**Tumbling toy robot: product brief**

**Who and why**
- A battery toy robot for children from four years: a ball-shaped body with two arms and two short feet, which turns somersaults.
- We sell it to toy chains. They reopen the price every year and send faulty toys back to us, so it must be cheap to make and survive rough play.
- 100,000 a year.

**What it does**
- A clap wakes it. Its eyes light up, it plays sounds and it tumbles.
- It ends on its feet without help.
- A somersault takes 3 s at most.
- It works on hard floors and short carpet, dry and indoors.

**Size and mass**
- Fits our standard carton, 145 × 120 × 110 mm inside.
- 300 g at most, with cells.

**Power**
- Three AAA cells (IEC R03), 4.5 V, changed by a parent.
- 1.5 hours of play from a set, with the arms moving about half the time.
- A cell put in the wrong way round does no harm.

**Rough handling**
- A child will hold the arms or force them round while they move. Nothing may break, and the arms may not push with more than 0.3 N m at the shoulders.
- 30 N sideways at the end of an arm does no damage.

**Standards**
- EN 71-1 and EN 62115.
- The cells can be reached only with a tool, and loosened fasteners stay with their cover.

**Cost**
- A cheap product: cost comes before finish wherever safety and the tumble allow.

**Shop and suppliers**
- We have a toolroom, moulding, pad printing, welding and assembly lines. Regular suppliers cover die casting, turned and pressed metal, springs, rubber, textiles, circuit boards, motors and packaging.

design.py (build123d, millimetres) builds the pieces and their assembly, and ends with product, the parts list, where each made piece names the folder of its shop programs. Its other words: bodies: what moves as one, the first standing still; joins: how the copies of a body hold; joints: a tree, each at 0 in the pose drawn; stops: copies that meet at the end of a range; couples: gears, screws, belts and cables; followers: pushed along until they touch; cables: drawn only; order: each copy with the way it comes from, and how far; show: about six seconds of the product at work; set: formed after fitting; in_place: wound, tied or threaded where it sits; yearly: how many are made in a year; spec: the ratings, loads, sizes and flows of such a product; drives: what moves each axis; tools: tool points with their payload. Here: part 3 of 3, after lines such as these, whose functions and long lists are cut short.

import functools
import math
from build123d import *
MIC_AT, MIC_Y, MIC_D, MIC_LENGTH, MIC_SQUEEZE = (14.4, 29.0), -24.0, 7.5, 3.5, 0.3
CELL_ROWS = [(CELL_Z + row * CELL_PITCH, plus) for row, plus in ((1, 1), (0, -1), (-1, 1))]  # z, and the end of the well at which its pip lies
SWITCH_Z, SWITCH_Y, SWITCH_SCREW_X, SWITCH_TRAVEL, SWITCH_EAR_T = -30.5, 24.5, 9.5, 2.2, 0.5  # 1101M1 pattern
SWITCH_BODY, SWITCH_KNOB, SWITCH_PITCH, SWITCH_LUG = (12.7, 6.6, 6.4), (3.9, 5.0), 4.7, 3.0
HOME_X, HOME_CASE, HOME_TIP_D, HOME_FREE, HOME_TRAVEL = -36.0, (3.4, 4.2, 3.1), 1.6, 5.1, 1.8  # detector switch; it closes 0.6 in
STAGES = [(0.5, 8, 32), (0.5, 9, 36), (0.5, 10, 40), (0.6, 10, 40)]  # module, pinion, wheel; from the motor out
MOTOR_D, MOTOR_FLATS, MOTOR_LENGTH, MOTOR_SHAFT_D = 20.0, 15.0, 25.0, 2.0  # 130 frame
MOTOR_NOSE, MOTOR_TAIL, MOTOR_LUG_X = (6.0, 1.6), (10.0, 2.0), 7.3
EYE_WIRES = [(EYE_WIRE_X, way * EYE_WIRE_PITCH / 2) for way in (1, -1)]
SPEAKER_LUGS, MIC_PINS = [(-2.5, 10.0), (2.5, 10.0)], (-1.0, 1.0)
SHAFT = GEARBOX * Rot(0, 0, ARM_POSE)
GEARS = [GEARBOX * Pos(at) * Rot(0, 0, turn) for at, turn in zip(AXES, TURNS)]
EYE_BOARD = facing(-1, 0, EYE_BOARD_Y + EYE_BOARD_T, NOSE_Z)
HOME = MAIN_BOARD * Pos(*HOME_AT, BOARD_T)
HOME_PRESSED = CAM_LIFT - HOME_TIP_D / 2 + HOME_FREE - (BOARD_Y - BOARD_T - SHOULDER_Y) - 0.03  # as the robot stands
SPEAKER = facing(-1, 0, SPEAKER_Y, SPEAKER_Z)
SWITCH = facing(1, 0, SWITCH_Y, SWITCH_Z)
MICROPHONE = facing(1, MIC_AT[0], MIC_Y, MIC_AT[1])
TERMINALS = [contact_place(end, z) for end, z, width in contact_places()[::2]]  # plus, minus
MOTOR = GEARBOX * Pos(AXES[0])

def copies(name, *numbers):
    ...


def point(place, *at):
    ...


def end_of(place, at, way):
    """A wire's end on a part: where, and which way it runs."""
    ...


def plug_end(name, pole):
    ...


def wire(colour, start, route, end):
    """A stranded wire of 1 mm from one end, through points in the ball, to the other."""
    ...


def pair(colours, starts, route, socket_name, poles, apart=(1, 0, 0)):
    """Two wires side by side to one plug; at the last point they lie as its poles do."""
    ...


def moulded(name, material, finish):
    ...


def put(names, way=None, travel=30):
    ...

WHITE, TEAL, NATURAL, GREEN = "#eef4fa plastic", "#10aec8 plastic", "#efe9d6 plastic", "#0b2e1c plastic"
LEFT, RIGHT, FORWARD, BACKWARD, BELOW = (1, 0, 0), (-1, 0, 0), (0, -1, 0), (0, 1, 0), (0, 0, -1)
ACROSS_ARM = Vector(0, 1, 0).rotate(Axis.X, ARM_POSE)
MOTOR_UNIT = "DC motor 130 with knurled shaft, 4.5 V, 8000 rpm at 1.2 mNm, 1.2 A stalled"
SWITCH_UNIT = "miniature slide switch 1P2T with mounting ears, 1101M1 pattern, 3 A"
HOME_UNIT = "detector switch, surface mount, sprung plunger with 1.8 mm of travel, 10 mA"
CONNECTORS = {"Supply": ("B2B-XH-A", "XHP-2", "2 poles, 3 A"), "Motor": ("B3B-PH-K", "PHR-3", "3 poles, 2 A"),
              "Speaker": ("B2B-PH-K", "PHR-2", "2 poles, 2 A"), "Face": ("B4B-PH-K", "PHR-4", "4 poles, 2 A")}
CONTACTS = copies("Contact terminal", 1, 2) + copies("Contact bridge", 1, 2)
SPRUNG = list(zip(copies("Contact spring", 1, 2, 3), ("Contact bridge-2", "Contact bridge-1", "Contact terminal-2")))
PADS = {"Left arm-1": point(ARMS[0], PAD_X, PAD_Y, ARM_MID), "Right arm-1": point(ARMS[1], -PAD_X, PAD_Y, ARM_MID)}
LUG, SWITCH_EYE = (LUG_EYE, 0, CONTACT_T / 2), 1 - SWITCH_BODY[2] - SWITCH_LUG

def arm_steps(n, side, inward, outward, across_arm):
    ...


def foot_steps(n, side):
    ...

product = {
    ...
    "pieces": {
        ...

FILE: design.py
        **moulded("Gear bush", "PA6", NATURAL), **moulded("Spring bush", "PA6", NATURAL),
        "Shaft": {"folder": "shaft", "material": "steel C45", "finish": "zinc steel"},
        "Clutch spring": {"folder": "clutch_spring", "material": "spring steel", "finish": "steel"},
        "Contact bridge": {"folder": "contact_bridge", "material": "steel DC01", "finish": "nickel", "set": True},
        "Contact terminal": {"folder": "contact_terminal", "material": "steel DC01", "finish": "nickel", "set": True},
        "Contact spring": {"folder": "contact_spring", "material": "spring steel", "finish": "nickel"},
        "Main board": {"folder": "main_board", "material": "FR4", "finish": "green plastic"},
        "Eye board": {"folder": "eye_board", "material": "FR4", "finish": "green plastic"},
        "Motor": {"bought": MOTOR_UNIT, "material": "steel", "finish": "zinc steel", "grams": 11},
        "Motor rotor": {"bought": MOTOR_UNIT, "material": "steel", "finish": "steel", "grams": 6},
        "Speaker": {"bought": "speaker 27 mm, 16 ohm 0.5 W", "material": "steel", "finish": "zinc steel", "grams": 6},
        "Foam pad": {"bought": "self-adhesive foam pad 12 x 7 x 2", "material": "foam", "finish": "black rubber", "grams": 0.02},
        "Microphone": {"bought": "electret microphone 6 mm, 2 to 10 V, in a rubber boot", "material": "rubber", "finish": "black rubber", "grams": 0.4},
        "Switch": {"bought": SWITCH_UNIT, "material": "steel", "finish": "zinc steel", "grams": 2},
        "Switch slider": {"bought": SWITCH_UNIT, "material": "PA6", "finish": "black plastic", "grams": 0.1},
        "Home switch": {"bought": HOME_UNIT, "material": "PA6", "finish": "black plastic", "grams": 0.08},
        "Home plunger": {"bought": HOME_UNIT, "material": "PA6", "finish": "black plastic", "grams": 0.01},
        **{f"{name} {half}": {"bought": f"JST {code} {half}, {rating}", "material": "PA6", "finish": NATURAL, "grams": 0.2}
           for name, (*codes, rating) in CONNECTORS.items() for half, code in zip(("socket", "plug"), codes)},
        "Ribbon": {"bought": "satin ribbon 8 x 0.2, 70 long", "material": "fabric", "finish": "red fabric", "grams": 0.1},
        "Cell": {"bought": "CELL AAA", "grams": 11.5}, "Gear pin": {"bought": "ISO2338 2x20"}, "Clip": {"bought": "DIN6799 3.2"},
        "Door nut": {"bought": "ISO4032 M2.5"}, "Door screw": {"bought": "ISO7045 M2.5x10"},
        "Retaining washer": {"bought": "nylon retaining washer for M2.5, 5 x 0.5", "material": "PA6", "finish": NATURAL, "grams": 0.01},
        "Shell screw": {"bought": "TAPPING 2.3x10"}, "Switch screw": {"bought": "TAPPING 2x5"}, "Nose screw": {"bought": "TAPPING 2.3x8", "finish": "blackened steel"},
        **{f"{name} screw": {"bought": "TAPPING 2.3x8"} for name in ("Gearbox", "Hub", "Clamp", "Ear", "Pod", "Mask", "Board")},
    },
    "bodies": {
        "body": ["Rear shell-1"],
        "arms": ["Shaft-1", "Gear bush-1", "Output gear-1", "Thrust ring-1", "Clutch spring-1", "Spring bush-1", "Left arm-1", "Right arm-1",
                 *(copy for name in ("Clip", "Hub", "Hub screw", "Pod") for copy in copies(name, 1, 2)),
                 *copies("Pod screw", 1, 2, 3, 4), *copies("Elbow cap", 1, 2, 3, 4)],
        "third idler": ["Third idler-1"], "second idler": ["Second idler-1"], "first idler": ["First idler-1"],
        "rotor": ["Motor rotor-1", "Motor pinion-1"], "slider": ["Switch slider-1", "Switch cap-1"], "plunger": ["Home plunger-1"],
    },
    "joins": [
        ["Motor pinion-1", "Motor rotor-1", "press"], ["Mouth-1", "Front shell-1", "glue"], ["Microphone-1", "Front shell-1", "press"],
        ["Foam pad-1", "Speaker clamp-1", "glue"], ["Motor plate-1", "Gear case-1", "press"],
        *[[f"Elbow cap-{n}", f"{side} arm-1", "glue"] for n, side in enumerate(("Left", "Left", "Right", "Right"), 1)],
        *[[f"{side} toe cap-1", f"{side} foot-1", "glue"] for side in ("Left", "Right")],
        *[[f"{side} foot-1", f"Sole-{n}", "glue"] for n, side in ((1, "Left"), (2, "Right"))],
        *[[copy, "Shaft-1", "press"] for copy in copies("Hub", 1, 2)], *[[copy, "Gear case-1", "press"] for copy in copies("Gear pin", 1, 2, 3)],
        *[[copy, "Rear shell-1", "glue"] for copy in (*copies("Nut cap", 1, 2), "Ribbon-1")],
        *[[copy, "Rear shell-1", "stake"] for copy in CONTACTS], *[[spring, plate, "solder"] for spring, plate in SPRUNG],
        ["Switch cap-1", "Switch slider-1", "press"], ["Home switch-1", "Main board-1", "solder"],
        *[[f"{name} socket-1", "Main board-1", "solder"] for name in CONNECTORS],
        *[[f"{name} plug-1", f"{name} socket-1", "press"] for name in CONNECTORS],  # held by their friction latches
    ],
    "joints": [
        {"name": "shoulders", "type": "hinge", "on": "body", "moves": "arms", "at": point(SHAFT, 0, 0, 0), "axis": [1, 0, 0]},
        *[{"name": name, "type": "hinge", "on": "body", "moves": name, "at": point(place, 0, 0, 5), "axis": [1, 0, 0]}
          for name, place in zip(("rotor", "first idler", "second idler", "third idler"), GEARS)],
        {"name": "power", "type": "slide", "on": "body", "moves": "slider", "at": point(SWITCH, 0, 0, -2), "axis": [-1, 0, 0], "range": [0, SWITCH_TRAVEL]},
        {"name": "home", "type": "slide", "on": "body", "moves": "plunger", "at": point(HOME, 0, 0, 2), "axis": [0, 1, 0], "range": [-HOME_PRESSED, HOME_TRAVEL - HOME_PRESSED]},
    ],
    "stops": [{"joint": "power", "at": at, "between": ["Switch slider-1", "Switch-1"]} for at in (0, SWITCH_TRAVEL)],
    "followers": [{"joint": "home", "between": ["Home plunger-1", "Hub-2"], "toward": -1}],
    "couples": [
        {"follows": follows, "drive": drive, "ratio": -large / small, "between": between}
        for (module, small, large), (follows, drive, between) in zip(STAGES[::-1], [
            ("third idler", "shoulders", ["Third idler-1", "Output gear-1"]), ("second idler", "third idler", ["Second idler-1", "Third idler-1"]),
            ("first idler", "second idler", ["First idler-1", "Second idler-1"]), ("rotor", "first idler", ["Motor pinion-1", "First idler-1"])])],
    "drives": [{"joint": "shoulders", "by": ["Motor-1", "Motor rotor-1"], "rated": 0.16, "peak": 0.17, "speed": 186}],
    "tools": [{"on": name, "at": at, "payload_kg": 0} for name, at in PADS.items()],
    # One rail: 4.5 V from three AAA cells, 0.6 A running with sound, up to 0.8 A against the slipping clutch and 1.5 A for an instant as the motor starts,
    # through the slide switch (3 A; it cuts everything), the supply plug (3 A), a resettable fuse and Q8, which blocks a reversed supply
    # Motor: H-bridge Q4 to Q7 (4 A), motor plug (2 A). Speaker: voice chip U2, a second bridge, speaker plug. Eye board (Q3) and microphone (amplifier Q2): face plug
    # Home switch: on the board, read by U1. To stand the robot up, U1 turns the arms back until the cam's far edge shuts it, and pauses;
    # then it turns them forward until the near edge does. No wire crosses a joint, and there is no brake
    # The firmware and the recorded sounds aren't written
    "cables": [
        wire("red", end_of(TERMINALS[0], LUG, (-1, 0, 0)), [(26, 8.8, 5), (24.5, 11.5, 2), (24, 13.5, -1.5), (25.5, 13.5, -5), (27, 13, -13), (23, 14, -21), (17, 17, -27), (11, 14.5, -34), (4, 14.5, -35.2)],
             end_of(SWITCH, (0, -1, SWITCH_EYE), (0, 1, 0))),
        wire("red", end_of(SWITCH, (SWITCH_PITCH, -1, SWITCH_EYE), (0, -1, 0)), [(-8, 16, -34.5), (-14, 16, -32.5), (-19, 15, -25.5), (-27, 12, -24), (-32, 10.5, -22.5), (-33, 10.5, -19), (-34, 8, -15.5), (-38, 1, -14), (-37.5, -5, -11)],
             plug_end("supply", 0)),
        wire("black", end_of(TERMINALS[1], LUG, (-1, 0, 0)), [(-28, 7, -15), (-35, 2, -13.5), (-35.5, -4, -12), (-33.5, -5, -8.5)], plug_end("supply", 1)),
        wire("red", end_of(MOTOR, (-MOTOR_LUG_X, 0, -MOTOR_LENGTH - 4), (0, 0, -1)), [(-35.5, -13, -12), (-31.8, -9.7, -10), (-31.8, -9.7, -7), (-31.8, -9.7, -4), (-27, -11, 5), (-17, -9, 13)], plug_end("motor", 0)),
        wire("blue", end_of(MOTOR, (MOTOR_LUG_X, 0, -MOTOR_LENGTH - 4), (0, 0, -1)), [(-34, -6.5, -14), (-30.7, -9.7, -9.6), (-30.7, -9.7, -7), (-30.7, -9.7, -4), (-25, -11, 4), (-13, -9, 12)], plug_end("motor", 2)),
        *pair(("yellow", "yellow"), [end_of(SPEAKER, (x, y, 3.4), (0, 0, 1)) for x, y in SPEAKER_LUGS],
              [(-1, 7.5, 33), (-3.5, 4.5, 28.5), (-3.5, 4.5, 24), (-6, 3, 20.5), (-14, -2, 19.5), (-20.5, -4.5, 16)], "speaker", (0, 1), (0, 0.55, 0)),
        # The face's four wires pass a fork in each shell; the loop between them lies well inside the seam and lets the front shell be lifted off and unplugged
        *pair(("green", "white"), [end_of(MICROPHONE, (x, 0, MIC_LENGTH + 2), (0, 0, 1)) for x in MIC_PINS[::-1]],
              [(9, -16, 24), (2, -21, 20.5), (-5, -22.5, 19.5), (-7.5, -22.8, 23.5), (-7.5, -22.8, 27), (-7.5, -22, 30.5), (-2, -15, 32), (8, -10, 29), (3, -3, 29), (-8, 1, 30.5),
               (-10.5, 3, 27.5), (-10.5, 3, 24), (-12.5, 2, 21), (-23, -3, 21.5), (-33, -5, 17)], "face", (0, 1), (0.05, 0.55, -0.1)),
        *pair(("orange", "grey"), [end_of(EYE_BOARD, (x, y, 0), (0, 0, -1)) for x, y in EYE_WIRES],
              [(-17, -19, 13), (-9, -24, 19), (-7.5, -25.1, 23.5), (-7.5, -25.1, 27), (-7.5, -24.3, 31), (-2, -17, 34), (10, -10, 31), (4, -1, 31), (-8, 3.2, 31.5),
               (-10.5, 5.3, 27.5), (-10.5, 5.3, 24), (-13, 4.6, 19.6), (-22, -1, 19), (-29, -4.5, 16.5)], "face", (2, 3), (0.05, 0.55, -0.1)),
    ],
    "order": [
        put("Rear shell-1"),
        *[{"group": f"contact {n}", "steps": [put(plate), put(spring, (plus, 0, 0), 10)]} for n, ((spring, plate), (_, plus)) in enumerate(zip(SPRUNG, CELL_ROWS), 1)],
        *[put(name, BACKWARD) for name in ("Contact terminal-1", "@contact 1", "@contact 2", "@contact 3")],  # their tabs are folded over from inside
        {"put": ["Ribbon-1"], "in_place": "threaded"}, put(copies("Door nut", 1, 2), FORWARD), put(copies("Nut cap", 1, 2), FORWARD),
        # Switch, motor, speaker, microphone and eye board come with their leads and plugs on; only the two terminals' lugs are soldered in the shell, after the switch
        {"group": "switch", "steps": [put(["Switch-1", "Switch slider-1"]), put("Switch cap-1", BACKWARD, 10)]},
        put("@switch", FORWARD), put(copies("Switch screw", 1, 2), FORWARD),
        {"group": "clamp", "steps": [put("Speaker clamp-1"), put("Foam pad-1", BACKWARD, 10)]},
        put("Speaker-1", FORWARD), put("@clamp", FORWARD), put(copies("Clamp screw", 1, 2), FORWARD),
        {"group": "controller", "steps": [put("Main board-1"), put([f"{name} socket-1" for name in CONNECTORS], FORWARD, 10), put(["Home switch-1", "Home plunger-1"], FORWARD, 10)]},
        put("@controller", FORWARD), put(copies("Board screw", 1, 2), FORWARD), put(["Supply plug-1", "Speaker plug-1"], FORWARD),
        {"group": "clutch shaft", "steps": [
            put("Shaft-1"), put("Clip-1", ACROSS_ARM * -1, 10),
            *[put(f"{name}-1", LEFT, 55) for name in ("Gear bush", "Output gear", "Thrust ring", "Clutch spring", "Spring bush")], put("Clip-2", ACROSS_ARM * -1, 12)]},
        {"group": "motor", "steps": [put(["Motor-1", "Motor rotor-1"]), put("Motor pinion-1", LEFT, 12)]},
        arm_steps(1, "left", RIGHT, LEFT, ACROSS_ARM), arm_steps(2, "right", LEFT, RIGHT, ACROSS_ARM * -1),
        {"group": "drive", "steps": [
            put("Gear case-1"), put("@motor", LEFT, 50), put("Motor plate-1", LEFT), put(copies("Gear pin", 1, 2, 3), LEFT),
            *[put(f"{name} idler-1", LEFT) for name in ("First", "Second", "Third")],
            put("@clutch shaft", LEFT, 65), put("Gear cover-1", LEFT, 50), put(copies("Gearbox screw", 1, 2, 3), LEFT),
            put("@left arm", LEFT, 20), put("@right arm", RIGHT, 20)]},
        put("@drive", FORWARD, 60), put(copies("Ear screw", 1, 2), FORWARD, 40), put("Motor plug-1", FORWARD),
        {"group": "eyes", "steps": [put("Diffuser-1"), put("Eye board-1", BACKWARD, 10), put("Board screw-3", BACKWARD), put("Eye mask-1", FORWARD, 15), put("Nose screw-1", FORWARD)]},
        {"group": "face", "steps": [put("Front shell-1"), put("Mouth-1", FORWARD, 12), put("Visor-1", BACKWARD, 50), put("@eyes", BACKWARD, 50),
                                    put(copies("Mask screw", 1, 2), BACKWARD, 45), put("Microphone-1", BACKWARD)]},
        put("Face plug-1", FORWARD), put("@face", FORWARD, 60),  # the face lies beside the rear half while it is plugged in
        foot_steps(1, "left"), foot_steps(2, "right"), put("@left foot", BELOW), put("@right foot", BELOW),
        put(copies("Shell screw", 1, 2, 3, 4), BACKWARD, 45),
        {"group": "door", "steps": [put("Battery door-1"), put(copies("Door screw", 1, 2), BACKWARD), put(copies("Retaining washer", 1, 2), FORWARD, 10)]},
        put(copies("Cell", 1, 2, 3), BACKWARD), put("@door", BACKWARD),  # its two captive screws are turned in as it seats
    ],
    "show": [
        {"move": {"power": SWITCH_TRAVEL}, "seconds": 0.4}, {"light": True, "seconds": 0.5},
        *[{"move": {"shoulders": angle}, "seconds": seconds} for angle, seconds in ((-150, 0.9), (-90, 0.4), (-300, 1.3), (0, 1.8))],
        {"light": False, "seconds": 0.3}, {"light": True, "seconds": 0.4}],
    "spec": {"grams": 266, "volts": 4.5, "run_hours": 1.5,
             "loads": [{"joint": "shoulders", "newton_metres": 0.3}, {"on": "Left arm-1", "newtons": 30, "way": [1, 0, 0], "at": PADS["Left arm-1"]}]},
}
